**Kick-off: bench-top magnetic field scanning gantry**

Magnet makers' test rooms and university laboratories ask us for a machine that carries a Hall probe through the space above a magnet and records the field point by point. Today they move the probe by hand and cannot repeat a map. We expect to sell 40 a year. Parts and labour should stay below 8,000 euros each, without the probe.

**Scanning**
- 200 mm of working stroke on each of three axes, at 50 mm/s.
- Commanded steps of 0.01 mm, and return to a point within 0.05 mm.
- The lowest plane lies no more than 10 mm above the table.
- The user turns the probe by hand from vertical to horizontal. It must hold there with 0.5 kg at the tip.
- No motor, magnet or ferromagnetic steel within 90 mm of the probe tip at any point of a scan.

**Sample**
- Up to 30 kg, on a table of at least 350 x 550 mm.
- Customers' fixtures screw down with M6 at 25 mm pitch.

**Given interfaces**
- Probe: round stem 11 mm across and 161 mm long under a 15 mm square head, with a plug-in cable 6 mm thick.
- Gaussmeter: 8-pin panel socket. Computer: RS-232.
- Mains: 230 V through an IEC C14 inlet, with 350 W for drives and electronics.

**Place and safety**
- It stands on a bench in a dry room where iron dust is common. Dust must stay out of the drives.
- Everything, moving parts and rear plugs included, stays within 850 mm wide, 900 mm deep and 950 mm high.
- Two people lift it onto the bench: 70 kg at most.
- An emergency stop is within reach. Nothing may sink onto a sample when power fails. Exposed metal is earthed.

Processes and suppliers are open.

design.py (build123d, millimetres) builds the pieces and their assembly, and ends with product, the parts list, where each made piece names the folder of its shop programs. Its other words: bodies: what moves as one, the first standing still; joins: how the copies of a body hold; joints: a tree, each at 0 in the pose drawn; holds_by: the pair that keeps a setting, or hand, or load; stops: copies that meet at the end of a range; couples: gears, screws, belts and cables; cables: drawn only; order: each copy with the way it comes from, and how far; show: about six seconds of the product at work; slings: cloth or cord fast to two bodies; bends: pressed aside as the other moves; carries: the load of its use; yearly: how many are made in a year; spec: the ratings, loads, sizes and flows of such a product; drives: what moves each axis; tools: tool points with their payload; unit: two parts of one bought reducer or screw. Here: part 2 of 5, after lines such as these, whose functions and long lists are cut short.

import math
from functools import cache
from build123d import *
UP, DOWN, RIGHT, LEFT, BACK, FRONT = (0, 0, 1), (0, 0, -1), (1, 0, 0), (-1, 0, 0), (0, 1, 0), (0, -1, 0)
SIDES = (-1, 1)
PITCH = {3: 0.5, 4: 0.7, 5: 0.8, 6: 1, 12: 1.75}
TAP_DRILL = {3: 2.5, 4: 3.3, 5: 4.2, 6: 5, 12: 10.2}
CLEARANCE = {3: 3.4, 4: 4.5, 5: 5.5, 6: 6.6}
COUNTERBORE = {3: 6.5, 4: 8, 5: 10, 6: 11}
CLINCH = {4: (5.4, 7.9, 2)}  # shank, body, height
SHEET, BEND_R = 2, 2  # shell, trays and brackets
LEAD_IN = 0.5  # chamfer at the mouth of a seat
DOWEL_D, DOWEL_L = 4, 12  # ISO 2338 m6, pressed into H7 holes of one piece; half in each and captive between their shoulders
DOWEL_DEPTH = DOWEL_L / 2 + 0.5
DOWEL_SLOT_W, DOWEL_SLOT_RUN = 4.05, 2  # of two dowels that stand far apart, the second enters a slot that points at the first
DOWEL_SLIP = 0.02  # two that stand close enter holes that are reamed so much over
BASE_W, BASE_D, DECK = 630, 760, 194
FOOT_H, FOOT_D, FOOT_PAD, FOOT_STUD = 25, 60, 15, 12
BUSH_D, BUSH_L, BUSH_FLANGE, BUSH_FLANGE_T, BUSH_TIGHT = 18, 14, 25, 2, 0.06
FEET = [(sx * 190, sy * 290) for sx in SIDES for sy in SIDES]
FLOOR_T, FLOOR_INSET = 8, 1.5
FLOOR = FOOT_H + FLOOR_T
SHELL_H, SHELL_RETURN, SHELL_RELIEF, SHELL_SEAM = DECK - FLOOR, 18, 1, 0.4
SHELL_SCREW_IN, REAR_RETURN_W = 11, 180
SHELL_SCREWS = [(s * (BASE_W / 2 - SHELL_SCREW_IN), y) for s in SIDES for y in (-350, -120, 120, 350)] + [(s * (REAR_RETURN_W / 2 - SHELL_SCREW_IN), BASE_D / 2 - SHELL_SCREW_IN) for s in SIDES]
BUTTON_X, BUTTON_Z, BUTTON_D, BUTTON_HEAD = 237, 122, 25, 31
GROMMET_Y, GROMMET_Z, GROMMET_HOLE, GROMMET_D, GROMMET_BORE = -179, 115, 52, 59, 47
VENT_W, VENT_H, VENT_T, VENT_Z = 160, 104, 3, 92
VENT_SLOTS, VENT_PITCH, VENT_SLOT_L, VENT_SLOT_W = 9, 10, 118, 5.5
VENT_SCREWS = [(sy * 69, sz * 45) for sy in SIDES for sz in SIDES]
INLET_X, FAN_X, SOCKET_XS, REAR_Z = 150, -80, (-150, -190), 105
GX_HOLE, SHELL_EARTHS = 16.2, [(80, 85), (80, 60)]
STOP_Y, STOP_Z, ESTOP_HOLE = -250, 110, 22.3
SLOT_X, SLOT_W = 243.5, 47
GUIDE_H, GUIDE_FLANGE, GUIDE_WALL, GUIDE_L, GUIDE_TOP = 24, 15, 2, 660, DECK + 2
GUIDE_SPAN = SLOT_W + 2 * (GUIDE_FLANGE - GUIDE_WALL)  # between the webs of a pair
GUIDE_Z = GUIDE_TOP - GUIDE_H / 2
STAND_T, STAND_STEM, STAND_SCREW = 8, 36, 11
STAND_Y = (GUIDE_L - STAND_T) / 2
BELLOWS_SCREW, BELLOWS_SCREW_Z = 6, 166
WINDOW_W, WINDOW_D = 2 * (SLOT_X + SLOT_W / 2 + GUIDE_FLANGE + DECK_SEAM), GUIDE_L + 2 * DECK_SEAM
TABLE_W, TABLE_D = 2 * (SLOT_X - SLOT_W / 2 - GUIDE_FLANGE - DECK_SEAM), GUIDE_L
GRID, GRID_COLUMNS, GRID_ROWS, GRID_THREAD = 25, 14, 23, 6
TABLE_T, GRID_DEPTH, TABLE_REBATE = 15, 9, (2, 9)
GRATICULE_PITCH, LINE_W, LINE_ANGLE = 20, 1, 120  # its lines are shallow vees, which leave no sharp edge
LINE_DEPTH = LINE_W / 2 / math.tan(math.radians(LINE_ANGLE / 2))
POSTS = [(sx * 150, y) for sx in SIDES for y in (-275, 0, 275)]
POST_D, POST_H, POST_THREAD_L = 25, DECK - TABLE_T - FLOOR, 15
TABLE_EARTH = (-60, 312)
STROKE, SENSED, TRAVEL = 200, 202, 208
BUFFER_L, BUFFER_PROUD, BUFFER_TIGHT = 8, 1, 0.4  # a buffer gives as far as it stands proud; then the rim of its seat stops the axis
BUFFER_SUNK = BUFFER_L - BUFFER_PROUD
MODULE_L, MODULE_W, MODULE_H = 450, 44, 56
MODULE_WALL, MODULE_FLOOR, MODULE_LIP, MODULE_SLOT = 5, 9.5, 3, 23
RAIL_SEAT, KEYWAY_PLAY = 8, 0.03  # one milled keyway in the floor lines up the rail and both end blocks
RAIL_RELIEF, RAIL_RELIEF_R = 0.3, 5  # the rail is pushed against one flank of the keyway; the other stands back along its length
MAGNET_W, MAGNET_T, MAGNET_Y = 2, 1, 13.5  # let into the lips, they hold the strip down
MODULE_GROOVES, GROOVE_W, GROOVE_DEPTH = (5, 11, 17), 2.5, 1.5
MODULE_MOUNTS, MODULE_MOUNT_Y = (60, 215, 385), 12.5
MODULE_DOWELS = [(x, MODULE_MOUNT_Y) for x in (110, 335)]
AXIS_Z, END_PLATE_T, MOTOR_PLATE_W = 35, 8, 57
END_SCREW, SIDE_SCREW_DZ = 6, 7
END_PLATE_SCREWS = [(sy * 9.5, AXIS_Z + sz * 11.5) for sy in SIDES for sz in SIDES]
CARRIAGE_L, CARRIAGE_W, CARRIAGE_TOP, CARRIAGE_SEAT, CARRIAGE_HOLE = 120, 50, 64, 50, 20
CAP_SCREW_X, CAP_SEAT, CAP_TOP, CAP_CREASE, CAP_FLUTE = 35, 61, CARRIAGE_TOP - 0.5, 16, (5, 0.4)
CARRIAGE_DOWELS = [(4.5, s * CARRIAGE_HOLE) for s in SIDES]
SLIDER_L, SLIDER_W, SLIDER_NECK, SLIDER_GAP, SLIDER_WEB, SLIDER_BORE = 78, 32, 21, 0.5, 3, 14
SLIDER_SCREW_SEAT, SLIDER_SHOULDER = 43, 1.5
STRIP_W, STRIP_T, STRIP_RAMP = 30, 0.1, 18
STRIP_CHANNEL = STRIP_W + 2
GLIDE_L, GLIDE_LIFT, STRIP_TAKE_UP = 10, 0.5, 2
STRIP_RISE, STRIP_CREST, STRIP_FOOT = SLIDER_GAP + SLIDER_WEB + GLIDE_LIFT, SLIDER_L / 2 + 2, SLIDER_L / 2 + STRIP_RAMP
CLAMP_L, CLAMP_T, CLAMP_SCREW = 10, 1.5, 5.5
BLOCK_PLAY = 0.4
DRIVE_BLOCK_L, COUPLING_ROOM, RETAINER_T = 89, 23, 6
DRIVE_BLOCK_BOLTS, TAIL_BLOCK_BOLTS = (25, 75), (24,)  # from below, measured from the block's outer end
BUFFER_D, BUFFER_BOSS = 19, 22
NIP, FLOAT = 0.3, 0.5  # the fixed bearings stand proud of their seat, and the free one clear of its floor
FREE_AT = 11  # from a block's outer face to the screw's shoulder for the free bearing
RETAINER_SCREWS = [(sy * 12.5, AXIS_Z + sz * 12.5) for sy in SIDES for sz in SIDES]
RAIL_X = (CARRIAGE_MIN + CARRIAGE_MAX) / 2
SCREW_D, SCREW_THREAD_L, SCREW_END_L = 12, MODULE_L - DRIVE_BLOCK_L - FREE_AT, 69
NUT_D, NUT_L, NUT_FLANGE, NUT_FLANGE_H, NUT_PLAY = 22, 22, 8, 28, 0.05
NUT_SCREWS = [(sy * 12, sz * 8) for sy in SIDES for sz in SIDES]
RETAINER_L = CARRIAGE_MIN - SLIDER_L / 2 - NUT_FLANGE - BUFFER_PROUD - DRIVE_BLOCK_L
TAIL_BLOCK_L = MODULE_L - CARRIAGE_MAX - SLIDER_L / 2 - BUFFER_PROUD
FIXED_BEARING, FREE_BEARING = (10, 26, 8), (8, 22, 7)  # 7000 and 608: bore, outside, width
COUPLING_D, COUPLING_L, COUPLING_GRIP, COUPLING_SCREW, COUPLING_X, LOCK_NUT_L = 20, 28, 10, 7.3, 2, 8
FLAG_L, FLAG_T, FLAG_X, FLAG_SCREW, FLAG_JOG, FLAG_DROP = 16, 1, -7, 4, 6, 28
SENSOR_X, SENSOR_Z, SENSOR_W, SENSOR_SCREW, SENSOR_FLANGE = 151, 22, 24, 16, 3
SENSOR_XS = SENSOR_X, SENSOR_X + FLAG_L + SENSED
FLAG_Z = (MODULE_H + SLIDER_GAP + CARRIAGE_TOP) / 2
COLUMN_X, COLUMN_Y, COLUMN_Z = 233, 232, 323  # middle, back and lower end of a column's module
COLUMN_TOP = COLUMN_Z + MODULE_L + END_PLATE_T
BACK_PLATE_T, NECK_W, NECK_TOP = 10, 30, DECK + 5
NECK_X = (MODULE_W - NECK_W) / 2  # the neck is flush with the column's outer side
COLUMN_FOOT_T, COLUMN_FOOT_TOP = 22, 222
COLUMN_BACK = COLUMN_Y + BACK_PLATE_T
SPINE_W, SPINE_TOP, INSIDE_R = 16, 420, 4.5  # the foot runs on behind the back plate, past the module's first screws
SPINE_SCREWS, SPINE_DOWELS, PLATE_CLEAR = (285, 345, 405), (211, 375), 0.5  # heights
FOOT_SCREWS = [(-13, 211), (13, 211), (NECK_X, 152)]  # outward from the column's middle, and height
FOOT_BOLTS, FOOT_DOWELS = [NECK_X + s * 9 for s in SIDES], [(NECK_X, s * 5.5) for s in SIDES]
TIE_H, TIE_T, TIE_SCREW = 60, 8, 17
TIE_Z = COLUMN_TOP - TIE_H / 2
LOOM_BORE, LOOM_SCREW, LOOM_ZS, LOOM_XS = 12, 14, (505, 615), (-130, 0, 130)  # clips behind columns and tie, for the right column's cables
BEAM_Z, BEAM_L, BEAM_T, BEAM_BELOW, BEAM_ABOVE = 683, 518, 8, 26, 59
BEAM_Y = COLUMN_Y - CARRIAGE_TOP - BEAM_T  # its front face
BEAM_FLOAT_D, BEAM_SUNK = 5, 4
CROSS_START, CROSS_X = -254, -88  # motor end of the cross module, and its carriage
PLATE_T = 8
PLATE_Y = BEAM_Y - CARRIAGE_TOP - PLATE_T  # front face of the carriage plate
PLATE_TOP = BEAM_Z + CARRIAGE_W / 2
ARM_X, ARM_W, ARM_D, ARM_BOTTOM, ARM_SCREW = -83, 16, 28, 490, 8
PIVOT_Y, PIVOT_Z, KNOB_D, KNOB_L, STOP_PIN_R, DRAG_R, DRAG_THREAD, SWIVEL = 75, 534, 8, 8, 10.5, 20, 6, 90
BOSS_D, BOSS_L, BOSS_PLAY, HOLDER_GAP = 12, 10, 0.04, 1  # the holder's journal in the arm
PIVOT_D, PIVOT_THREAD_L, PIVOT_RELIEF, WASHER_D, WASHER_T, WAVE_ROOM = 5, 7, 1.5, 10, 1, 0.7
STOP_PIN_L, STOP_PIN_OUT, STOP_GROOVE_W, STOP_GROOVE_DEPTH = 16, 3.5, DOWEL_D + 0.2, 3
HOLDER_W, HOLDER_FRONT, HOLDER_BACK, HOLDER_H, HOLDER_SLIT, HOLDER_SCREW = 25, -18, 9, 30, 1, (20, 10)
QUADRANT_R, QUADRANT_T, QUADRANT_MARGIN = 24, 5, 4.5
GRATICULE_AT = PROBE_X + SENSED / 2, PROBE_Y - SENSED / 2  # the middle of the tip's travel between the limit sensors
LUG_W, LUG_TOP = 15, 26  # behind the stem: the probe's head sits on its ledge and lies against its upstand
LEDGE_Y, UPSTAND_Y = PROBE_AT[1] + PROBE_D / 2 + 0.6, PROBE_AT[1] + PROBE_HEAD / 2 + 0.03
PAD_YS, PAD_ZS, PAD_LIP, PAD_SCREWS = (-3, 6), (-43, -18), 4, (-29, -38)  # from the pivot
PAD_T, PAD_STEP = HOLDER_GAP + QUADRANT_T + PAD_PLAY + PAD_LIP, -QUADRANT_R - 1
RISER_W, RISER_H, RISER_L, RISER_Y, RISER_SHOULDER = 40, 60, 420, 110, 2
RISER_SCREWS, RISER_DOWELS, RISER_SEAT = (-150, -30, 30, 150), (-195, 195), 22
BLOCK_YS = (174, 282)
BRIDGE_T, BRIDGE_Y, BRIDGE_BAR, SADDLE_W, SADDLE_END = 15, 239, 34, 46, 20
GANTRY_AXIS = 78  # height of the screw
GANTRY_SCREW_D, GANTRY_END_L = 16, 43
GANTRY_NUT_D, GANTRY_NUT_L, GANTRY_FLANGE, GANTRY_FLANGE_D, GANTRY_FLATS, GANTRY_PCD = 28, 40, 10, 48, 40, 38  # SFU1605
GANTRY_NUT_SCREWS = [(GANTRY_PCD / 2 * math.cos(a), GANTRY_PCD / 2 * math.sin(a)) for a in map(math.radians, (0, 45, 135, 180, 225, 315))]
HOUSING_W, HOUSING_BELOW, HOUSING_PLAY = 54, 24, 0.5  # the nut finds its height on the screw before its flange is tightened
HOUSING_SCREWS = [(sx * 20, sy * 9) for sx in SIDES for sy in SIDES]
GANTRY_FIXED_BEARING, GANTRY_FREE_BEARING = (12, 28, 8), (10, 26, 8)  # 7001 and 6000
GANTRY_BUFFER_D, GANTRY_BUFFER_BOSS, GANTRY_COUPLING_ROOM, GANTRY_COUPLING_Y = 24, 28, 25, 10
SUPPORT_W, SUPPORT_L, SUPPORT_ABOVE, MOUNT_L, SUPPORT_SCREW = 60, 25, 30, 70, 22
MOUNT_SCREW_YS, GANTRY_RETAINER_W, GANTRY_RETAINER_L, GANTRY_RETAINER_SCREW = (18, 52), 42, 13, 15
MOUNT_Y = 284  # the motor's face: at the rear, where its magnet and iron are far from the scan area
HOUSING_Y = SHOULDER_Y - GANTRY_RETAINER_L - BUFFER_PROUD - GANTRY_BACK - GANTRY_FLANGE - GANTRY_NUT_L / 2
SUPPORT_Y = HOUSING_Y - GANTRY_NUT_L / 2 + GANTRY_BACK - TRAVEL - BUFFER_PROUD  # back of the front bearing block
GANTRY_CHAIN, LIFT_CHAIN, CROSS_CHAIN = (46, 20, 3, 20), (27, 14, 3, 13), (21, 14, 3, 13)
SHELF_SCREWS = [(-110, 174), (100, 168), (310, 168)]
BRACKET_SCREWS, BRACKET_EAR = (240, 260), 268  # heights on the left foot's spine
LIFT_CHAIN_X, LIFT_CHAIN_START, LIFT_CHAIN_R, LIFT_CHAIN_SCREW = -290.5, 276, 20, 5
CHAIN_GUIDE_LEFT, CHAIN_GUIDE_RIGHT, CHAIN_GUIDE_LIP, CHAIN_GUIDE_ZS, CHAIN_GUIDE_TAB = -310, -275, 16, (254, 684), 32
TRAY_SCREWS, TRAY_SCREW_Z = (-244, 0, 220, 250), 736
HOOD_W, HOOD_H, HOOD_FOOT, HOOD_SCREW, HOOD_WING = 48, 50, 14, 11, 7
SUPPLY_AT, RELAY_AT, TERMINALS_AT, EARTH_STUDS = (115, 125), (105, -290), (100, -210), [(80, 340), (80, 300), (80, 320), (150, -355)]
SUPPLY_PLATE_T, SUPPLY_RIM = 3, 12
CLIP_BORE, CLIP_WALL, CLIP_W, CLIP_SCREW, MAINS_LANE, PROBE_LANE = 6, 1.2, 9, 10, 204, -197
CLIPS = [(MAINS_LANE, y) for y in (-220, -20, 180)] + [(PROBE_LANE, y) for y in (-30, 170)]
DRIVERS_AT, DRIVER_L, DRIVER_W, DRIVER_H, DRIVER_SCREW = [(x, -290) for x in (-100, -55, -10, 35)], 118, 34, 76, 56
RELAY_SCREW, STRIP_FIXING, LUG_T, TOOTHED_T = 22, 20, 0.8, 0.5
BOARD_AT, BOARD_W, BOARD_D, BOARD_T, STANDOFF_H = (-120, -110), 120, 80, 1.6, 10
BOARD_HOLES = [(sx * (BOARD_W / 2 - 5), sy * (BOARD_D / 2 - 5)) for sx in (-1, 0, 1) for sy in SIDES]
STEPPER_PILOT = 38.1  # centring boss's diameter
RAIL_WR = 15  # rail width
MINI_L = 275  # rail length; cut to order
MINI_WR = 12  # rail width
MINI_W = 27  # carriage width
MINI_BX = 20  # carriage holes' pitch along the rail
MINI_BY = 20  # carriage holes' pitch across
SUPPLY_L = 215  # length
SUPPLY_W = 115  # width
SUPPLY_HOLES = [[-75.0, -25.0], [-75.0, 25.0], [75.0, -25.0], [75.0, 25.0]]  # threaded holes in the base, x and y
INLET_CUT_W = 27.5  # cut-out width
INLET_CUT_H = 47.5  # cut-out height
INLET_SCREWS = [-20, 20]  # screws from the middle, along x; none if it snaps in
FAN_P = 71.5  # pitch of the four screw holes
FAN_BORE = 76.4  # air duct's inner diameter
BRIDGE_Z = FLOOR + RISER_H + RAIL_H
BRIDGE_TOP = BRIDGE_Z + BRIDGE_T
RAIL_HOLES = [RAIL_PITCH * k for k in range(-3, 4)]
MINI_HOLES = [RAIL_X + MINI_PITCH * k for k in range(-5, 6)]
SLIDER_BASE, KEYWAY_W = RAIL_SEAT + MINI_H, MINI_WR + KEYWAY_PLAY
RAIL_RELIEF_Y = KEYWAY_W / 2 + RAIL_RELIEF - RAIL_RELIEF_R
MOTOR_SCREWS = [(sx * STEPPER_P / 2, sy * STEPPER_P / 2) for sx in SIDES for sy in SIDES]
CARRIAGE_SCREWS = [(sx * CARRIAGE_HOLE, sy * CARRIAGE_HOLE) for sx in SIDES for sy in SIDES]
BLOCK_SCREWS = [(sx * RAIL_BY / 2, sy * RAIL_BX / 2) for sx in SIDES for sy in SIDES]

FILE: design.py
FAN_SCREWS = [(sx * FAN_P / 2, sy * FAN_P / 2) for sx in SIDES for sy in SIDES]
GANTRY_FLAG_Y, GANTRY_FLAG_Z = BLOCK_YS[0] + 25, BRIDGE_Z + 4
GANTRY_SENSOR_Z = GANTRY_FLAG_Z - FLAG_Z + SENSOR_Z
GANTRY_SENSOR_YS = (GANTRY_FLAG_Y + FLAG_L / 2, GANTRY_FLAG_Y - FLAG_L / 2 - SENSED)
LIFT_RUNS = COLUMN_BACK - LIFT_CHAIN[1] / 2, BEAM_Y - SHEET - LIFT_CHAIN[1] / 2  # up the guide, and down to the tray's flange
LIFT_CHAIN_END = BEAM_Z + BEAM_ABOVE + 2 - LIFT_CHAIN[3]  # its first pivot clears the flange's top
LIFT_CHAIN_TOP, LIFT_CHAIN_SWEEP = LIFT_CHAIN_END + LIFT_CHAIN[3] + LIFT_CHAIN_R, LIFT_RUNS[0] - LIFT_RUNS[1] - LIFT_CHAIN_R
HOOD_TOP = PLATE_TOP + HOOD_H
COUPLING_HUBS = COUPLING_GRIP / 2, COUPLING_L - COUPLING_GRIP / 2

LOW, HIGH = (Align.CENTER, Align.CENTER, Align.MIN), (Align.CENTER, Align.CENTER, Align.MAX)


# Features

def facing(point, way, x_dir=None):
    """A place whose z points along way."""
    return Plane(origin=tuple(point), x_dir=x_dir or ((0, 1, 0) if abs(tuple(way)[0]) > 0.9 else (1, 0, 0)), z_dir=tuple(way)).location


def block(xs, ys, zs, mode=Mode.ADD):
    """A box between two values on each axis."""
    with Locations((sum(xs) / 2, sum(ys) / 2, sum(zs) / 2)):
        Box(abs(xs[1] - xs[0]), abs(ys[1] - ys[0]), abs(zs[1] - zs[0]), mode=mode)


def span(size, middle=0):
    return middle - size / 2, middle + size / 2


def drilled(d, way, points, depth):
    """Holes from a face that looks along way."""
    with Locations(*[facing(p, way) for p in points]):
        Cylinder(d / 2, depth, align=HIGH, mode=Mode.SUBTRACT)


def coned(d, way, points, depth):
    """A 90 degree cone, d across at the face."""
    with Locations(*[facing(p, way) for p in points]):
        Cone(d / 2 - depth, d / 2, depth, align=HIGH, mode=Mode.SUBTRACT)


def seat(d, way, points, depth):
    """A bore with its lead-in."""
    drilled(d, way, points, depth)
    coned(d + 2 * LEAD_IN, way, points, LEAD_IN)


def dowelled(way, points, depth=DOWEL_DEPTH, pilot=DOWEL_L / 2 + 2, play=0):
    """Reamed for a dowel, which the narrower pilot hole keeps from wandering."""
    seat(DOWEL_D + play, way, points, depth)
    drilled(DOWEL_D - 0.2, way, points, pilot)


def slotted(way, point, along, depth=DOWEL_DEPTH):
    """A dowel's slot with its lead-in. Its flanks set the angle; its length takes up the scatter in the distance to the other dowel."""
    inward = Plane(point, x_dir=along, z_dir=-Vector(way))
    for width, amount, taper in ((DOWEL_SLOT_W, depth, 0), (DOWEL_SLOT_W + 2 * LEAD_IN, LEAD_IN, 45)):
        with BuildSketch(inward) as slot:
            SlotCenterToCenter(DOWEL_SLOT_RUN, width)
        extrude(slot.sketch, amount=amount, taper=taper, mode=Mode.SUBTRACT)


def rounded_corners(part, points, radius):
    """Takes the points off a sheet's corners."""
    fillet([min(part.edges(), key=lambda edge: (edge.center() - Vector(p)).length) for p in points], radius)


def tapped(size, way, points, depth, blind=True):
    drilled(size, way, points, depth)
    if blind:
        drilled(TAP_DRILL[size], way, points, depth + 3 * PITCH[size])


def counterbored(size, way, points, depth, sunk):
    drilled(CLEARANCE[size], way, points, depth)
    drilled(COUNTERBORE[size], way, points, sunk)


def countersunk(size, way, points, depth):
    """For ISO 10642."""
    drilled(CLEARANCE[size], way, points, depth)
    coned(2.24 * size + 0.1, way, points, (2.24 * size + 0.1 - CLEARANCE[size]) / 2)


def bent(points, thickness=SHEET, radius=BEND_R):
    """The section of a bent sheet. The points are the corners of one face; the metal lies to the left of their way."""
    corners = [Vector(p) for p in points]
    ways = [(b - a).normalized() for a, b in zip(corners, corners[1:])]
    lefts = [Vector(-w.Y, w.X) for w in ways]
    far = [c + (a + b) * (thickness / (1 + a.dot(b))) for c, a, b in zip(corners, [lefts[0], *lefts], [*lefts, lefts[-1]])]
    with BuildSketch() as section:
        with BuildLine():
            Polyline(*corners, *far[::-1], close=True)
        make_face()
        for near, other, a, b in zip(corners[1:], far[1:], ways, ways[1:]):
            inside, outside = (other, near) if a.cross(b).Z > 0 else (near, other)
            fillet(section.vertices().sort_by_distance(inside)[0], radius)
            fillet(section.vertices().sort_by_distance(outside)[0], radius + thickness)
    return section.sketch


def along_x(section, xs):
    """A section in y and z, drawn out between two values of x."""
    extrude(Plane.YZ.offset(xs[0]) * section, amount=xs[1] - xs[0], dir=RIGHT)


def along_y(section, ys):
    """A section in x and z, drawn out between two values of y."""
    extrude(Plane.XZ.offset(-ys[0]) * section, amount=ys[1] - ys[0], dir=BACK)


# Base

def make_floor_plate():
    def top(points):
        return [(x, y, FLOOR_T) for x, y in points]

    def under(points):
        return [(x, y, 0) for x, y in points]

    with BuildPart() as plate:
        with BuildSketch():
            RectangleRounded(BASE_W - 2 * FLOOR_INSET, BASE_D - 2 * FLOOR_INSET, 3)
        extrude(amount=FLOOR_T)
        seat(BUSH_D, DOWN, under(FEET), FLOOR_T)
        tapped(6, UP, top([*RISER_BOLTS, *MOUNT_BOLTS, *SUPPORT_BOLTS]), FLOOR_T, blind=False)
        seat(DOWEL_D, UP, top(RISER_PINS), DOWEL_L / 2 + 0.2)
        tapped(4, UP, top([*DRIVER_BOLTS, *RELAY_BOLTS, *SUPPLY_BOLTS, *CLIP_BOLTS, *EARTH_STUDS]), FLOOR_T, blind=False)
        tapped(3, UP, top([*STANDOFFS, *TERMINAL_BOLTS]), FLOOR_T, blind=False)
        countersunk(6, DOWN, under(POSTS), FLOOR_T)
        countersunk(4, DOWN, under([*SHELL_SCREWS, *STAND_BOLTS]), FLOOR_T)
    return plate.part


RISER_BOLTS = [(s * COLUMN_X, RISER_Y + y) for s in SIDES for y in RISER_SCREWS]
RISER_PINS = [(-COLUMN_X, RISER_Y + y) for y in RISER_DOWELS]  # the left riser is the master; the right one is clocked parallel to it
DRIVER_BOLTS = [(x, y + s * DRIVER_SCREW) for x, y in DRIVERS_AT for s in SIDES]
RELAY_BOLTS = [(RELAY_AT[0] + s * RELAY_SCREW, RELAY_AT[1]) for s in SIDES]
TERMINAL_BOLTS = [(TERMINALS_AT[0] + s * STRIP_FIXING, TERMINALS_AT[1]) for s in SIDES]
STANDOFFS = [(BOARD_AT[0] + x, BOARD_AT[1] + y) for x, y in BOARD_HOLES]
MOUNT_BOLTS = [(s * SUPPORT_SCREW, MOUNT_Y - y) for s in SIDES for y in MOUNT_SCREW_YS]
SUPPORT_BOLTS = [(s * SUPPORT_SCREW, SUPPORT_Y - SUPPORT_L / 2) for s in SIDES]
STAND_BOLTS = [(sx * SLOT_X + s * STAND_SCREW, sy * STAND_Y) for sx in SIDES for sy in SIDES for s in SIDES]
SUPPLY_RIM_HOLES = [((SUPPLY_W + SUPPLY_RIM) / 2, s * 80) for s in SIDES] + [((SUPPLY_RIM - SUPPLY_W) / 2, (SUPPLY_L + SUPPLY_RIM) / 2)]
SUPPLY_BOLTS = [(SUPPLY_AT[0] + x, SUPPLY_AT[1] + y) for x, y in SUPPLY_RIM_HOLES]
CLIP_BOLTS = [(x - math.copysign(CLIP_SCREW, x), y) for x, y in CLIPS]


def make_foot_bush():
    """Gives a foot's stud its length of thread. The knurled body is pressed in from below, and the plate rests on the flange."""
    with BuildPart() as bush:
        Cylinder((BUSH_D + BUSH_TIGHT) / 2, BUSH_L, align=LOW)
        chamfer(bush.edges().sort_by(Axis.Z)[-1], LEAD_IN)
        Cylinder(BUSH_FLANGE / 2, BUSH_FLANGE_T, align=HIGH)
        tapped(FOOT_STUD, UP, [(0, 0, BUSH_L)], BUSH_L + BUSH_FLANGE_T, blind=False)
    return bush.part


def make_supply_plate():
    """The supply's threads are in its underside; on this plate it lifts out from above."""
    with BuildPart() as plate:
        with BuildSketch():
            with Locations((SUPPLY_RIM / 2, SUPPLY_RIM / 2)):
                RectangleRounded(SUPPLY_W + SUPPLY_RIM, SUPPLY_L + SUPPLY_RIM, 3)
        extrude(amount=SUPPLY_PLATE_T)
        countersunk(4, DOWN, [(-y, x, 0) for x, y in SUPPLY_HOLES], SUPPLY_PLATE_T)
        drilled(CLEARANCE[4], DOWN, [(x, y, 0) for x, y in SUPPLY_RIM_HOLES], SUPPLY_PLATE_T)
    return plate.part


def make_shell():
    """One blank: deck, four walls, and return flanges under the side walls and the rear wall. The four corners are welded and dressed."""
    # They are drawn as folded, without the weld that fills seam and relief
    w, d, h, bend = BASE_W / 2, BASE_D / 2, SHELL_H, BEND_R + SHEET
    short = bend + SHELL_RELIEF
    with BuildPart() as shell:
        along_y(bent([(w - SHELL_RETURN, 0), (w, 0), (w, h), (-w, h), (-w, 0), (SHELL_RETURN - w, 0)]), span(BASE_D - 2 * short))
        along_x(bent([(d, 0), (d, h), (-d, h), (-d, 0)]), span(BASE_W - 2 * short))
        for s in SIDES:
            block(span(BASE_W), (s * d, s * (d - SHEET)), (0, h - short))
            block((s * w, s * (w - SHEET)), span(BASE_D - 2 * (SHEET + SHELL_SEAM)), (short, h - short))
        block(span(REAR_RETURN_W + 2 * SHEET), (d - SHEET, d), (0, short), Mode.SUBTRACT)  # bend reliefs
        along_x(bent([(d - SHELL_RETURN, 0), (d, 0), (d, short)]), span(REAR_RETURN_W))
        with BuildSketch(Plane.XY.offset(h)):
            RectangleRounded(WINDOW_W, WINDOW_D, 2)
        extrude(amount=-SHEET, mode=Mode.SUBTRACT)
        drilled(CLINCH[4][0], DOWN, [(x, y, 0) for x, y in SHELL_SCREWS], SHEET)
        drilled(BUTTON_D + 0.3, FRONT, [(BUTTON_X, -d, BUTTON_Z - FLOOR)], SHEET)
        drilled(GROMMET_HOLE, LEFT, [(-w, GROMMET_Y, GROMMET_Z - FLOOR)], SHEET)
        drilled(CLINCH[4][0], LEFT, [(-w, y, z - FLOOR) for y, z in LEFT_WALL_NUTS], SHEET)
        with BuildSketch(Plane.YZ.offset(-w)):
            with Locations((0, VENT_Z - FLOOR)):
                RectangleRounded(VENT_SLOT_L + 4, VENT_SLOTS * VENT_PITCH, 4)
        extrude(amount=SHEET, mode=Mode.SUBTRACT)
        drilled(ESTOP_HOLE, RIGHT, [(w, STOP_Y, STOP_Z - FLOOR)], SHEET)
        with BuildSketch(Plane.XZ.offset(-d)):  # the rear wall's openings
            with Locations((INLET_X, REAR_Z - FLOOR)):
                RectangleRounded(INLET_CUT_W + 0.3, INLET_CUT_H + 0.3, 1)  # IEC 60320 C14 inlet
                with Locations([(x, 0) for x in INLET_SCREWS]):
                    Circle(CLEARANCE[3] / 2)
            with Locations([(x, z - FLOOR) for x, z in SHELL_EARTHS]):
                Circle(CLEARANCE[4] / 2)
            with Locations([(x, REAR_Z - FLOOR) for x in SOCKET_XS]):
                Circle(GX_HOLE / 2 + 0.1)
            with Locations((FAN_X, REAR_Z - FLOOR)):
                with Locations(FAN_SCREWS):
                    Circle(CLEARANCE[4] / 2)
                for z in range(-32, 33, 8):
                    with Locations((0, z)):
                        SlotOverall(round(2 * math.sqrt((FAN_BORE / 2) ** 2 - z * z)), 5)
        extrude(amount=SHEET, mode=Mode.SUBTRACT)
    return shell.part


LEFT_WALL_NUTS = [(y, VENT_Z + z) for y, z in VENT_SCREWS] + SHELF_SCREWS


def make_vent_panel():
    with BuildPart() as panel:
        with BuildSketch():
            RectangleRounded(VENT_W, VENT_H, 5)
            with GridLocations(1, VENT_PITCH, 1, VENT_SLOTS):
                SlotOverall(VENT_SLOT_L, VENT_SLOT_W, mode=Mode.SUBTRACT)
            with Locations(VENT_SCREWS):
                Circle(CLEARANCE[4] / 2, mode=Mode.SUBTRACT)
        extrude(amount=VENT_T)
    return panel.part


GRATICULE_LINES = [k * GRATICULE_PITCH - STROKE / 2 for k in range(STROKE // GRATICULE_PITCH + 1)]


def make_table():
    """Its holes are blind, so that nothing falls through into the electrics."""
    with BuildPart() as table:
        with BuildSketch():
            RectangleRounded(TABLE_W, TABLE_D, 2)
        extrude(amount=TABLE_T)
        counterbored(6, UP, [(x, y, TABLE_T) for x, y in POSTS], TABLE_T, 6.5)
        middle = Vector(*GRATICULE_AT, TABLE_T)  # the scale by which a sample is laid in the scan area
        for plane in (Plane.XZ, Plane.YZ):
            with BuildSketch(Plane(middle, plane.x_dir, plane.z_dir)):
                with Locations([(v, 0) for v in GRATICULE_LINES]):
                    Polygon((-LINE_W / 2, 0), (0, -LINE_DEPTH), (LINE_W / 2, 0), align=None)
            extrude(amount=STROKE / 2, both=True, mode=Mode.SUBTRACT)
        with Locations([middle + (sx * STROKE / 2, sy * STROKE / 2) for sx in SIDES for sy in SIDES]):
            Cone(0, LINE_W / 2, LINE_DEPTH, align=HIGH, mode=Mode.SUBTRACT)
        tapped(GRID_THREAD, UP, [at.position + (0, 0, TABLE_T) for at in GridLocations(GRID, GRID, GRID_COLUMNS, GRID_ROWS)], GRID_DEPTH)
        for s in SIDES:  # clears the screw heads of the inner guides
            block((s * TABLE_W / 2, s * (TABLE_W / 2 - TABLE_REBATE[0])), span(TABLE_D), (0, TABLE_REBATE[1]), Mode.SUBTRACT)
        tapped(4, DOWN, [(*TABLE_EARTH, 0)], 8)
    return table.part


def make_post():
    with BuildPart() as post:
        Cylinder(POST_D / 2, POST_H, align=LOW)
        chamfer(post.edges().filter_by(GeomType.CIRCLE), LEAD_IN)
        tapped(6, UP, [(0, 0, POST_H)], POST_THREAD_L)
        tapped(6, DOWN, [(0, 0, 0)], POST_THREAD_L)
    return post.part


def make_guide_stand():
    """Its head fills the ends of a pair of guides, and the bellows end on it."""
    head = span(GUIDE_H - 2 * GUIDE_WALL - 0.2, GUIDE_Z - FLOOR)
    with BuildPart() as stand:
        with BuildSketch() as outline:
            with Locations((0, sum(head) / 2)):
                RectangleRounded(GUIDE_SPAN, head[1] - head[0], 1)
            Rectangle(STAND_STEM, head[0], align=(Align.CENTER, Align.MIN))
            fillet([outline.vertices().sort_by_distance((s * STAND_STEM / 2, head[0]))[0] for s in SIDES], 4.5)
        extrude(amount=STAND_T / 2, both=True)
        tapped(4, UP, [(s * BELLOWS_SCREW, BELLOWS_SCREW_Z - FLOOR, STAND_T / 2) for s in SIDES], STAND_T, blind=False)
        tapped(4, FRONT, [(s * STAND_SCREW, 0, 0) for s in SIDES], 10)
        for s in SIDES:
            tapped(3, (s, 0, 0), [(s * GUIDE_SPAN / 2, GUIDE_Z - FLOOR, 0)], 8)
    return stand.part


def make_bellows_guide():
    with BuildPart() as guide:
        Box(GUIDE_L, GUIDE_H, GUIDE_FLANGE, align=LOW)
        block(span(GUIDE_L), span(GUIDE_H - 2 * GUIDE_WALL), (GUIDE_WALL, GUIDE_FLANGE), Mode.SUBTRACT)
        drilled(CLEARANCE[3], DOWN, [(s * STAND_Y, 0, 0) for s in SIDES], GUIDE_WALL)
    return guide.part


# Gantry drive

RISER_SLOT = 0, RISER_DOWELS[0], 0


def make_riser():
    with BuildPart() as riser:
        Box(RISER_W, RISER_L, RISER_H + RISER_SHOULDER, align=LOW)
        block((-RAIL_WR / 2, RISER_W / 2), span(RISER_L), (RISER_H, RISER_H + RISER_SHOULDER), Mode.SUBTRACT)  # the rail lies against this shoulder
        tapped(4, UP, [(0, y, RISER_H) for y in RAIL_HOLES], 9)
        counterbored(6, UP, [(0, y, RISER_H) for y in RISER_SCREWS], RISER_H, RISER_H - RISER_SEAT)
        dowelled(DOWN, [(0, RISER_DOWELS[1], 0)])
        slotted(DOWN, RISER_SLOT, BACK)
        tapped(3, LEFT, [(-RISER_W / 2, y - RISER_Y + s * SENSOR_SCREW, GANTRY_SENSOR_Z - FLOOR) for y in GANTRY_SENSOR_YS for s in SIDES], 6)
    return riser.part


def make_gantry_mount():
    """Motor pilot, coupling room and the seat of the fixed bearings, on one axis. The motor's face is y = 0."""
    low, back = FLOOR - GANTRY_AXIS, MOUNT_L - NIP
    with BuildPart() as mount:
        block(span(SUPPORT_W), (0, back), (low, SUPPORT_ABOVE))
        drilled(GANTRY_COUPLING_ROOM, FRONT, [(0, 0, 0)], MOUNT_L)
        seat(STEPPER_PILOT + 0.1, FRONT, [(0, 0, 0)], 2.5)  # NEMA 23 pilot
        seat(GANTRY_FIXED_BEARING[1], BACK, [(0, back, 0)], 2 * GANTRY_FIXED_BEARING[2] - NIP)
        tapped(5, FRONT, [(x, 0, z) for x, z in MOTOR_SCREWS], 9)
        tapped(4, BACK, [(sx * GANTRY_RETAINER_SCREW, back, sz * GANTRY_RETAINER_SCREW) for sx in SIDES for sz in SIDES], 9)
        counterbored(6, UP, [(x, MOUNT_Y - y, SUPPORT_ABOVE) for x, y in MOUNT_BOLTS], SUPPORT_ABOVE - low, SUPPORT_ABOVE - low - RISER_SEAT)
        drilled(5.5, UP, [(-COUPLING_SCREW, GANTRY_COUPLING_Y + y, SUPPORT_ABOVE) for y in COUPLING_HUBS], SUPPORT_ABOVE)  # a key reaches the coupling's screws
    return mount.part


def buffer_seat(buffer, screw, way, point, depth):
    """Grips a buffer, and backs it with a web round the screw."""
    drilled(screw + 2, way, [point], depth)
    seat(buffer - BUFFER_TIGHT, way, [point], BUFFER_SUNK)


def retainer(width, length, boss, buffer, screw, bearing, screws, size):
    """Clamps the outer rings of the fixed bearings. Its boss carries a buffer, and is the hard stop for the nut's flange."""
    with BuildPart() as plate:
        with BuildSketch():
            RectangleRounded(width, width, 3)
        extrude(amount=RETAINER_T)
        Cylinder(boss / 2, length, align=LOW)
        buffer_seat(buffer, screw, UP, (0, 0, length), length)
        drilled(bearing[1] - 6, DOWN, [(0, 0, 0)], FLOAT)  # clears the inner ring
        countersunk(size, UP, [(x, y, RETAINER_T) for x, y in screws], RETAINER_T)
    return plate.part


def make_gantry_retainer():
    return retainer(GANTRY_RETAINER_W, GANTRY_RETAINER_L, GANTRY_BUFFER_BOSS, GANTRY_BUFFER_D, GANTRY_SCREW_D, GANTRY_FIXED_BEARING, [(sx * GANTRY_RETAINER_SCREW, sy * GANTRY_RETAINER_SCREW) for sx in SIDES for sy in SIDES], 4)


def make_gantry_support():
    """Its face toward the nut is y = 0."""
    low, top = FLOOR - GANTRY_AXIS, SUPPORT_ABOVE - 8
    with BuildPart() as support:
        block(span(SUPPORT_W), (0, SUPPORT_L), (low, top))
        buffer_seat(GANTRY_BUFFER_D, GANTRY_SCREW_D, FRONT, (0, 0, 0), SUPPORT_L)
        seat(GANTRY_FREE_BEARING[1], BACK, [(0, SUPPORT_L, 0)], FREE_AT + FLOAT)  # the outer ring floats both ways
        counterbored(6, UP, [(x, SUPPORT_Y - y, top) for x, y in SUPPORT_BOLTS], top - low, top - low - RISER_SEAT)
    return support.part

def make_nut_housing():
    top = BRIDGE_Z - GANTRY_AXIS
    with BuildPart() as housing:
        block(span(HOUSING_W), span(GANTRY_NUT_L), (-HOUSING_BELOW, top))
        seat(GANTRY_NUT_D + HOUSING_PLAY, FRONT, [(0, -GANTRY_NUT_L / 2, 0)], GANTRY_NUT_L)  # DIN 69051 nut 16 x 5
        tapped(5, FRONT, [(x, -GANTRY_NUT_L / 2, z) for x, z in GANTRY_NUT_SCREWS], 12)
        tapped(5, UP, [(x, y, top) for x, y in HOUSING_SCREWS], 12)
    return housing.part


def make_bridge():
    """A saddle on each rail, a bar that sweeps between the table's posts, and a tongue for the nut. Its origin lies under the bar's middle."""
    ends = BLOCK_YS[0] - SADDLE_END - BRIDGE_Y, BLOCK_YS[1] + SADDLE_END - BRIDGE_Y
    foot_y = COLUMN_BACK + COLUMN_FOOT_T / 2 - BRIDGE_Y
    with BuildPart() as bridge:
        with BuildSketch() as outline:
            Rectangle(2 * COLUMN_X, BRIDGE_BAR)
            with Locations([(s * COLUMN_X, sum(ends) / 2) for s in SIDES]):
                RectangleRounded(SADDLE_W, ends[1] - ends[0], 4)
            Rectangle(HOUSING_W, BRIDGE_Y - HOUSING_Y + GANTRY_NUT_L / 2, align=(Align.CENTER, Align.MAX))
            fillet(outline.vertices().filter_by_position(Axis.Y, -BRIDGE_BAR, BRIDGE_BAR), 12)
            fillet(outline.vertices().group_by(Axis.Y)[0], 4)
        extrude(amount=BRIDGE_T)
        counterbored(4, UP, [(s * COLUMN_X + x, at - BRIDGE_Y + y, BRIDGE_T) for s in SIDES for at in BLOCK_YS for x, y in BLOCK_SCREWS], BRIDGE_T, 7.5)
        counterbored(5, UP, [(x, HOUSING_Y - BRIDGE_Y + y, BRIDGE_T) for x, y in HOUSING_SCREWS], BRIDGE_T, 5.5)
        counterbored(6, DOWN, [(s * (COLUMN_X + x), foot_y, 0) for s in SIDES for x in FOOT_BOLTS], BRIDGE_T, 6.5)
        dowelled(UP, [(s * (COLUMN_X + x), foot_y + y, BRIDGE_T) for s in SIDES for x, y in FOOT_DOWELS])
        tapped(3, LEFT, [(-SADDLE_W / 2 - COLUMN_X, GANTRY_FLAG_Y - BRIDGE_Y + s * FLAG_SCREW, GANTRY_FLAG_Z - BRIDGE_Z) for s in SIDES], 6)
    return bridge.part


# Columns. Foot and back plate are drawn for the right side, and turned round for the left.

def necked(sole, top):
    """The column's width above the deck, and the neck that passes through the slot."""
    with BuildSketch() as outline:
        with BuildLine():
            Polyline((MODULE_W / 2, sole), (MODULE_W / 2, top - BRIDGE_TOP), (-MODULE_W / 2, top - BRIDGE_TOP), (-MODULE_W / 2, NECK_TOP - BRIDGE_TOP),
                     (NECK_X - NECK_W / 2, NECK_TOP - BRIDGE_TOP), (NECK_X - NECK_W / 2, sole), close=True)
        make_face()
        fillet(outline.vertices().sort_by_distance((NECK_X - NECK_W / 2, NECK_TOP - BRIDGE_TOP))[0], INSIDE_R)
    return outline.sketch


BELLOWS_HOLES = [(SLOT_X - COLUMN_X + s * BELLOWS_SCREW, BELLOWS_SCREW_Z) for s in SIDES]
CHAIN_GUIDE_SCREWS = [  # outward from the column's middle, and height; the lower pair stands beside the spine
    *[((MODULE_W + SPINE_W) / 4, CHAIN_GUIDE_ZS[0] + k * CHAIN_GUIDE_TAB / 4) for k in (1, 3)],
    *[(s * MODULE_MOUNT_Y, CHAIN_GUIDE_ZS[1] - CHAIN_GUIDE_TAB / 2) for s in SIDES]]


def make_column_foot():
    """Its milled sole and two dowels set the column upright. Spine and back plate together make a tee section."""
    face, shoulder = COLUMN_FOOT_T / 2, COLUMN_FOOT_TOP - BRIDGE_TOP
    lower = necked(0, COLUMN_FOOT_TOP)
    with BuildSketch() as outline:
        add(lower)
        with Locations((0, shoulder)):
            Rectangle(SPINE_W, SPINE_TOP - COLUMN_FOOT_TOP, align=(Align.CENTER, Align.MIN))
        fillet([outline.vertices().sort_by_distance((s * SPINE_W / 2, shoulder))[0] for s in SIDES], INSIDE_R)
    with BuildPart() as foot:
        along_y(outline.sketch, span(COLUMN_FOOT_T))
        tapped(5, FRONT, [(x, -face, z - BRIDGE_TOP) for x, z in FOOT_SCREWS], COLUMN_FOOT_T, blind=False)
        tapped(4, FRONT, [(x, -face, z - BRIDGE_TOP) for x, z in [*BELLOWS_HOLES, *[(0, z) for z in BRACKET_SCREWS]]], COLUMN_FOOT_T, blind=False)
        drilled(CLEARANCE[5], FRONT, [(0, -face, z - BRIDGE_TOP) for z in SPINE_SCREWS], COLUMN_FOOT_T)
        for s in SIDES:  # a pair in each face: one for the right column, one for the left
            dowelled((0, s, 0), [(0, s * face, z - BRIDGE_TOP) for z in SPINE_DOWELS])
        tapped(6, DOWN, [(x, 0, 0) for x in FOOT_BOLTS], 14)
        dowelled(DOWN, [(x, y, 0) for x, y in FOOT_DOWELS], play=DOWEL_SLIP)
    return foot.part


def back_plate_dowels(s):
    """On the face that looks along s: the places of the module's two dowels, and those of the foot's."""
    face = s * BACK_PLATE_T / 2
    return [(s * y, face, COLUMN_Z + x - BRIDGE_TOP) for x, y in MODULE_DOWELS], [(0, face, z - BRIDGE_TOP) for z in SPINE_DOWELS]


def make_back_plate():
    """It hangs on the foot's dowels, clear of the bridge."""
    def face(points):
        return [(x, -BACK_PLATE_T / 2, z - BRIDGE_TOP) for x, z in points]

    with BuildPart() as plate:
        along_y(necked(PLATE_CLEAR, COLUMN_TOP), span(BACK_PLATE_T))
        drilled(CLEARANCE[5], FRONT, face(FOOT_SCREWS), BACK_PLATE_T)
        drilled(CLEARANCE[4], FRONT, face([(s * MODULE_MOUNT_Y, COLUMN_Z + x) for s in SIDES for x in MODULE_MOUNTS]), BACK_PLATE_T)
        for s in SIDES:  # a pair in each face: one for the right column, one for the left
            (module_hole, module_slot), (foot_hole, foot_slot) = back_plate_dowels(s)
            dowelled((0, s, 0), [module_hole])
            slotted((0, s, 0), module_slot, UP)
            seat(DOWEL_D, (0, s, 0), [foot_hole], BACK_PLATE_T)
            slotted((0, s, 0), foot_slot, UP, BACK_PLATE_T)
        tapped(4, FRONT, face([*BELLOWS_HOLES, *CHAIN_GUIDE_SCREWS, *[(LOOM_SCREW, z) for z in LOOM_ZS]]), BACK_PLATE_T, blind=False)
        tapped(5, FRONT, face([(0, z) for z in (*SPINE_SCREWS, *span(2 * TIE_SCREW, TIE_Z))]), BACK_PLATE_T, blind=False)
    return plate.part


def make_tie():
    with BuildPart() as tie:
        with BuildSketch():
            RectangleRounded(2 * COLUMN_X + MODULE_W, TIE_H, 2)
        extrude(amount=TIE_T)
        drilled(CLEARANCE[5], UP, [(sx * COLUMN_X, sy * TIE_SCREW, TIE_T) for sx in SIDES for sy in SIDES], TIE_T)
        tapped(4, UP, [(x, -LOOM_SCREW, TIE_T) for x in LOOM_XS], TIE_T, blind=False)
    return tie.part


BEAM_DOWEL, BEAM_SLOT = [(CROSS_START + x, y, BEAM_T) for x, y in MODULE_DOWELS]


def make_beam():
    """Lying on its back; y = 0 is the height of the cross module's axis."""
    with BuildPart() as beam:
        with BuildSketch():
            with Locations((0, (BEAM_ABOVE - BEAM_BELOW) / 2)):
                RectangleRounded(BEAM_L, BEAM_ABOVE + BEAM_BELOW, 3)
        extrude(amount=BEAM_T)
        countersunk(4, UP, [(x - COLUMN_X, y, BEAM_T) for x, y in CARRIAGE_SCREWS], BEAM_T)
        for d, depth in ((BEAM_FLOAT_D, BEAM_T), (COUNTERBORE[4], BEAM_SUNK)):  # the right carriage takes its own place before it is tightened
            drilled(d, UP, [(x + COLUMN_X, y, BEAM_T) for x, y in CARRIAGE_SCREWS], depth)
        drilled(CLEARANCE[4], UP, [(CROSS_START + x, s * MODULE_MOUNT_Y, BEAM_T) for x in MODULE_MOUNTS for s in SIDES], BEAM_T)
        dowelled(UP, [BEAM_DOWEL])
        slotted(UP, BEAM_SLOT, RIGHT)
        dowelled(DOWN, [(-COLUMN_X - y, x, 0) for x, y in CARRIAGE_DOWELS], play=DOWEL_SLIP)  # the left carriage alone locates it
        tapped(4, UP, [(x, TRAY_SCREW_Z - BEAM_Z, BEAM_T) for x in TRAY_SCREWS], BEAM_T, blind=False)
    return beam.part


# Screw module, three times

def body_section(stock=0):
    """stock: what the extrusion has under its base, to be faced off."""
    w, inner = MODULE_W / 2, MODULE_W / 2 - MODULE_WALL
    with BuildSketch() as section:
        with Locations((0, MODULE_H)):
            Rectangle(MODULE_W, MODULE_H + stock, align=(Align.CENTER, Align.MAX))
        chamfer(section.vertices().group_by(Axis.Y)[-1], 2)
        chamfer(section.vertices().group_by(Axis.Y)[0], 0.5 + stock)
        with Locations([(s * MAGNET_Y, MODULE_H) for s in SIDES]):
            Rectangle(MAGNET_W, 2 * MAGNET_T, mode=Mode.SUBTRACT)
        with Locations((0, MODULE_FLOOR)):
            Rectangle(2 * inner, MODULE_H - MODULE_LIP - MODULE_FLOOR, align=(Align.CENTER, Align.MIN), mode=Mode.SUBTRACT)
            Rectangle(MODULE_SLOT, MODULE_H, align=(Align.CENTER, Align.MIN), mode=Mode.SUBTRACT)
        with Locations([(s * w, z) for s in SIDES for z in (*MODULE_GROOVES, MODULE_H - 8)]):
            RectangleRounded(2 * GROOVE_DEPTH, GROOVE_W, 0.6, mode=Mode.SUBTRACT)
    return section.sketch


def side_screws(side, xs=(END_SCREW, MODULE_L - END_SCREW), half=MODULE_W / 2):
    return [(x, side * half, AXIS_Z + s * SIDE_SCREW_DZ) for x in xs for s in SIDES]


END_BLOCK_BOLTS = [(x, 0, 0) for x in (*DRIVE_BLOCK_BOLTS, *[MODULE_L - x for x in TAIL_BLOCK_BOLTS])]


def make_module_body():
    with BuildPart() as body:
        along_x(body_section(), (0, MODULE_L))
        block((0, MODULE_L), span(KEYWAY_W), (RAIL_SEAT, MODULE_FLOOR), Mode.SUBTRACT)
        with BuildSketch(Plane.XY.offset(RAIL_SEAT)):
            with Locations((RAIL_X, RAIL_RELIEF_Y)):
                SlotCenterToCenter(MINI_L, 2 * RAIL_RELIEF_R)
        extrude(amount=MODULE_FLOOR - RAIL_SEAT, mode=Mode.SUBTRACT)
        tapped(3, DOWN, [(x, 0, 0) for x in MINI_HOLES], RAIL_SEAT, blind=False)
        countersunk(4, DOWN, END_BLOCK_BOLTS, RAIL_SEAT)
        tapped(4, DOWN, [(x, s * MODULE_MOUNT_Y, 0) for x in MODULE_MOUNTS for s in SIDES], MODULE_FLOOR, blind=False)
        dowelled(DOWN, [(x, y, 0) for x, y in MODULE_DOWELS], pilot=MODULE_FLOOR)
        for side in SIDES:
            countersunk(3, (0, side, 0), side_screws(side), MODULE_WALL)
        tapped(3, FRONT, [(x + s * SENSOR_SCREW, -MODULE_W / 2, SENSOR_Z) for x in SENSOR_XS for s in SIDES], MODULE_WALL, blind=False)
    return body.part


BLOCK_W, BLOCK_RIB, BLOCK_TOP = MODULE_W - 2 * MODULE_WALL - BLOCK_PLAY, MODULE_SLOT - 3 * BLOCK_PLAY, MODULE_H - MODULE_LIP - 2 * BLOCK_PLAY


def end_block(length, bolts):
    """Fills the body's end, with a tongue in its keyway and a rib in its slot. The outer end is x = 0."""
    with BuildPart() as end:
        block((0, length), span(BLOCK_W), (MODULE_FLOOR + BLOCK_PLAY, BLOCK_TOP))
        block((0, length), span(MINI_WR), (RAIL_SEAT, AXIS_Z))
        tapped(4, DOWN, [(x, 0, RAIL_SEAT) for x in bolts], 9)
        block((0, length), span(BLOCK_RIB), (AXIS_Z, MODULE_H))
        tapped(3, LEFT, [(0, y, z) for y, z in END_PLATE_SCREWS], 7)
        tapped(3, UP, [(END_SCREW, s * CLAMP_SCREW, MODULE_H) for s in SIDES], 7.5)
        for side in SIDES:
            tapped(3, (0, side, 0), side_screws(side, [END_SCREW], BLOCK_W / 2), 12, blind=False)
    return end.part


def make_drive_block():
    length = DRIVE_BLOCK_L - NIP
    with BuildPart() as drive:
        add(end_block(length, DRIVE_BLOCK_BOLTS))
        seat(COUPLING_ROOM, LEFT, [(0, 0, AXIS_Z)], length)
        seat(FIXED_BEARING[1], RIGHT, [(length, 0, AXIS_Z)], 2 * FIXED_BEARING[2] - NIP)
        tapped(3, RIGHT, [(length, y, z) for y, z in RETAINER_SCREWS], 7)
        drilled(4.5, UP, [(COUPLING_X + COUPLING_HUBS[1], COUPLING_SCREW, MODULE_H)], MODULE_H - AXIS_Z)  # a key reaches the clamp on the screw's end
    return drive.part


def make_tail_block():
    with BuildPart() as tail:
        add(end_block(TAIL_BLOCK_L, TAIL_BLOCK_BOLTS))
        buffer_seat(BUFFER_D, SCREW_D, RIGHT, (TAIL_BLOCK_L, 0, AXIS_Z), TAIL_BLOCK_L)
        seat(FREE_BEARING[1], LEFT, [(0, 0, AXIS_Z)], FREE_AT + FLOAT)  # the outer ring floats both ways
    return tail.part


def make_retainer():
    return retainer(BLOCK_W - 0.4, RETAINER_L, BUFFER_BOSS, BUFFER_D, SCREW_D, FIXED_BEARING, [(y, z - AXIS_Z) for y, z in RETAINER_SCREWS], 3)


def make_motor_plate():
    """z = 0 lies on the body's end; y = 0 is the module's base."""
    with BuildPart() as plate:
        with BuildSketch():
            RectangleRounded(MOTOR_PLATE_W, AXIS_Z + MOTOR_PLATE_W / 2, 2, align=(Align.CENTER, Align.MIN))
        extrude(amount=END_PLATE_T)
        seat(STEPPER_PILOT + 0.1, UP, [(0, AXIS_Z, END_PLATE_T)], 2)  # NEMA 23 pilot
        drilled(COUPLING_D + 1, UP, [(0, AXIS_Z, END_PLATE_T)], END_PLATE_T)  # the motor comes with its coupling on
        countersunk(3, UP, [(x, y, END_PLATE_T - 2) for x, y in END_PLATE_SCREWS], END_PLATE_T)
        tapped(5, UP, [(x, AXIS_Z + y, END_PLATE_T) for x, y in MOTOR_SCREWS], END_PLATE_T, blind=False)
    return plate.part


def make_tail_plate():
    with BuildPart() as plate:
        with BuildSketch():
            RectangleRounded(MODULE_W, MODULE_H, 2, align=(Align.CENTER, Align.MIN))
        extrude(amount=END_PLATE_T)
        counterbored(3, UP, [(x, y, END_PLATE_T) for x, y in END_PLATE_SCREWS], END_PLATE_T, 4)
    return plate.part


def slider_section():
    """Body, neck through the slot, and two wings over the lips; the strip runs in the channel between their edges."""
    under, over = MODULE_H - MODULE_LIP - SLIDER_GAP, MODULE_H + SLIDER_GAP
    half = [(SLIDER_W / 2, SLIDER_BASE), (SLIDER_W / 2, under), (SLIDER_NECK / 2, under), (SLIDER_NECK / 2, over), (CARRIAGE_W / 2, over),
            (CARRIAGE_W / 2, CARRIAGE_TOP), (STRIP_CHANNEL / 2, CARRIAGE_TOP), (STRIP_CHANNEL / 2, over + SLIDER_WEB)]
    with BuildSketch() as section:
        with BuildLine():
            Polyline(*half, *[(-y, z) for y, z in half[::-1]], close=True)
        make_face()
    return section.sketch


SLIDER_SCREWS = [(sx * MINI_BX / 2, sy * MINI_BY / 2) for sx in SIDES for sy in SIDES]


def make_slider():
    end, channel = -SLIDER_L / 2, MODULE_H + SLIDER_GAP + SLIDER_WEB
    with BuildPart() as slider:
        along_x(slider_section(), span(SLIDER_L))
        block(span(SLIDER_L), (-SLIDER_W / 2, -MINI_W / 2), (SLIDER_BASE - SLIDER_SHOULDER, SLIDER_BASE))  # the rail block lies against this shoulder
        for s in SIDES:
            block((s * CARRIAGE_SEAT / 2, s * SLIDER_L), span(CARRIAGE_W), (CAP_SEAT, CARRIAGE_TOP), Mode.SUBTRACT)
        drilled(SLIDER_BORE, LEFT, [(end, 0, AXIS_Z)], SLIDER_L)
        seat(NUT_D + NUT_PLAY, LEFT, [(end, 0, AXIS_Z)], NUT_L + 1)
        tapped(3, LEFT, [(end, y, AXIS_Z + z) for y, z in NUT_SCREWS], 9)
        counterbored(3, UP, [(x, y, channel) for x, y in SLIDER_SCREWS], channel - SLIDER_BASE, channel - SLIDER_SCREW_SEAT)
        tapped(4, UP, [(x, y, CARRIAGE_TOP) for x, y in CARRIAGE_SCREWS], CARRIAGE_TOP - MODULE_H - SLIDER_GAP, blind=False)
        tapped(3, UP, [(sx * CAP_SCREW_X, sy * CARRIAGE_HOLE, CAP_SEAT) for sx in SIDES for sy in SIDES], CAP_SEAT - MODULE_H - SLIDER_GAP, blind=False)
        tapped(3, FRONT, [(FLAG_X + s * FLAG_SCREW, -CARRIAGE_W / 2, FLAG_Z) for s in SIDES], 6)
        dowelled(UP, [(x, y, CARRIAGE_TOP) for x, y in CARRIAGE_DOWELS])
    return slider.part


def make_carriage_cap():
    """Covers the strip's ramp, and lies below the slider's seat. The strip runs over its nylon glide, clear of the slider, and under its nose."""
    start, nose, low, glide = CARRIAGE_SEAT / 2 + 0.2, CARRIAGE_L / 2, MODULE_H + SLIDER_GAP, SLIDER_L / 2 + 0.3
    crest, slope = MODULE_H + STRIP_RISE, STRIP_RISE / (STRIP_FOOT - STRIP_CREST)
    with BuildPart() as cap:
        with BuildSketch(Plane.XY.offset(low)) as plan:
            with Locations((start, 0)):
                Rectangle(nose - start, CARRIAGE_W, align=(Align.MIN, Align.CENTER))
            fillet(plan.vertices().group_by(Axis.X)[-1], 5)
        extrude(amount=CAP_TOP - low)
        with BuildSketch(Plane.XZ):
            Polygon((nose - CAP_CREASE, CAP_TOP), (nose, CAP_TOP - 1.5), (nose, CAP_TOP), align=None)
        extrude(amount=CARRIAGE_W, both=True, mode=Mode.SUBTRACT)
        block((0, nose), span(CAP_FLUTE[0]), (CAP_TOP - CAP_FLUTE[1], CAP_TOP), Mode.SUBTRACT)
        block((0, glide), span(CARRIAGE_W), (low, CAP_SEAT), Mode.SUBTRACT)
        block((0, nose - 3), span(STRIP_CHANNEL), (low, CAP_SEAT), Mode.SUBTRACT)
        with BuildSketch(Plane.XZ) as wedge:
            Polygon((glide, low), (glide + GLIDE_L, low), (glide + GLIDE_L, crest - slope * (glide + GLIDE_L - STRIP_CREST)), (STRIP_CREST, crest), (glide, crest), align=None)
            fillet(wedge.vertices().sort_by_distance((STRIP_CREST, crest))[0], 5)
        extrude(amount=STRIP_CHANNEL / 2, both=True)
        countersunk(3, UP, [(CAP_SCREW_X, s * CARRIAGE_HOLE, CAP_TOP) for s in SIDES], CAP_TOP - CAP_SEAT)
    return cap.part


def make_strip_clamp():
    with BuildPart() as clamp:
        with BuildSketch():
            RectangleRounded(CLAMP_L, STRIP_W, 1)
            with Locations([(0, s * CLAMP_SCREW) for s in SIDES]):
                Circle(CLEARANCE[3] / 2, mode=Mode.SUBTRACT)
        extrude(amount=CLAMP_T)
    return clamp.part


def make_flag():
    """Its screws lie at z = 0 on a face that looks to -y."""
    with BuildPart() as flag:
        along_x(bent([(FLAG_T - FLAG_JOG, -FLAG_DROP), (FLAG_T - FLAG_JOG, -FLAG_JOG - 5), (0, -6), (0, 3.5)], FLAG_T, FLAG_T), span(FLAG_L))
        fillet(flag.edges().filter_by(Axis.Y).group_by(Axis.Z)[0], 1.5)
        drilled(CLEARANCE[3], BACK, [(s * FLAG_SCREW, 0, 0) for s in SIDES], FLAG_T)
    return flag.part


# Arm and probe holder

def make_carriage_plate():
    """Lying on its back; its y is upward on the machine."""
    with BuildPart() as plate:
        with BuildSketch():
            RectangleRounded(CARRIAGE_W, CARRIAGE_W, 3)
        extrude(amount=PLATE_T)
        countersunk(4, UP, [(x, y, PLATE_T) for x, y in CARRIAGE_SCREWS], PLATE_T)
        countersunk(5, DOWN, [(ARM_X - CROSS_X, s * ARM_SCREW, 0) for s in SIDES], PLATE_T)
        dowelled(DOWN, [(x, y, 0) for x, y in CARRIAGE_DOWELS], play=DOWEL_SLIP)
        tapped(3, BACK, [(s * HOOD_SCREW, CARRIAGE_W / 2, PLATE_T / 2) for s in SIDES], 7)
    return plate.part


def make_arm():
    """Its origin lies on the pivot."""
    back = PLATE_Y - PIVOT_Y
    with BuildPart() as arm:
        block(span(ARM_W), (back - ARM_D, back), (ARM_BOTTOM - PIVOT_Z, PLATE_TOP - PIVOT_Z))
        fillet(arm.edges().filter_by(Axis.X).group_by(Axis.Z)[0], 2)
        tapped(5, BACK, [(0, back, BEAM_Z - PIVOT_Z + s * ARM_SCREW) for s in SIDES], 14)
        seat(BOSS_D, RIGHT, [(ARM_W / 2, 0, 0)], BOSS_L - HOLDER_GAP + WASHER_T)
        drilled(CLEARANCE[PIVOT_D], LEFT, [(-ARM_W / 2, 0, 0)], ARM_W)
        drilled(WASHER_D + 1, LEFT, [(-ARM_W / 2, 0, 0)], WAVE_ROOM)
        dowelled(RIGHT, [(ARM_W / 2, 0, -STOP_PIN_R)], STOP_PIN_L - STOP_PIN_OUT, ARM_W)
        tapped(DRAG_THREAD, LEFT, [(-ARM_W / 2, 0, -DRAG_R)], ARM_W, blind=False)
        tapped(3, RIGHT, [(ARM_W / 2, sum(PAD_YS) / 2, z) for z in PAD_SCREWS], 8)
    return arm.part


def make_drag_pad():
    """Its lip backs the quadrant opposite the drag screw, and takes the locking force off the holder's boss. x = 0 lies on the arm."""
    with BuildPart() as pad:
        block((0, PAD_T), PAD_YS, PAD_ZS)
        block((0, PAD_T - PAD_LIP), PAD_YS, (PAD_STEP, PAD_ZS[1]), Mode.SUBTRACT)
        drilled(CLEARANCE[3], RIGHT, [(PAD_T, sum(PAD_YS) / 2, z) for z in PAD_SCREWS], PAD_T)
    return pad.part


def clamp_outline():
    with BuildSketch() as clamp:
        with Locations(((HOLDER_FRONT + HOLDER_BACK) / 2, 0)):
            RectangleRounded(HOLDER_BACK - HOLDER_FRONT, HOLDER_H, 2)
        with Locations((LEDGE_Y, 0)):
            Rectangle(HOLDER_BACK - LEDGE_Y, LUG_TOP, align=(Align.MIN, Align.MIN))
    return clamp.sketch


def quadrant_outline():
    with BuildSketch() as quadrant:
        Circle(QUADRANT_R)
        with Locations((-QUADRANT_MARGIN, QUADRANT_MARGIN)):
            Rectangle(2 * QUADRANT_R, 2 * QUADRANT_R, align=(Align.MIN, Align.MAX), mode=Mode.INTERSECT)
        add(clamp_outline())
        fillet([quadrant.vertices().sort_by_distance(p)[0] for p in ((HOLDER_BACK, QUADRANT_MARGIN), (-QUADRANT_MARGIN, -HOLDER_H / 2))], 3.2)
    return quadrant.sketch
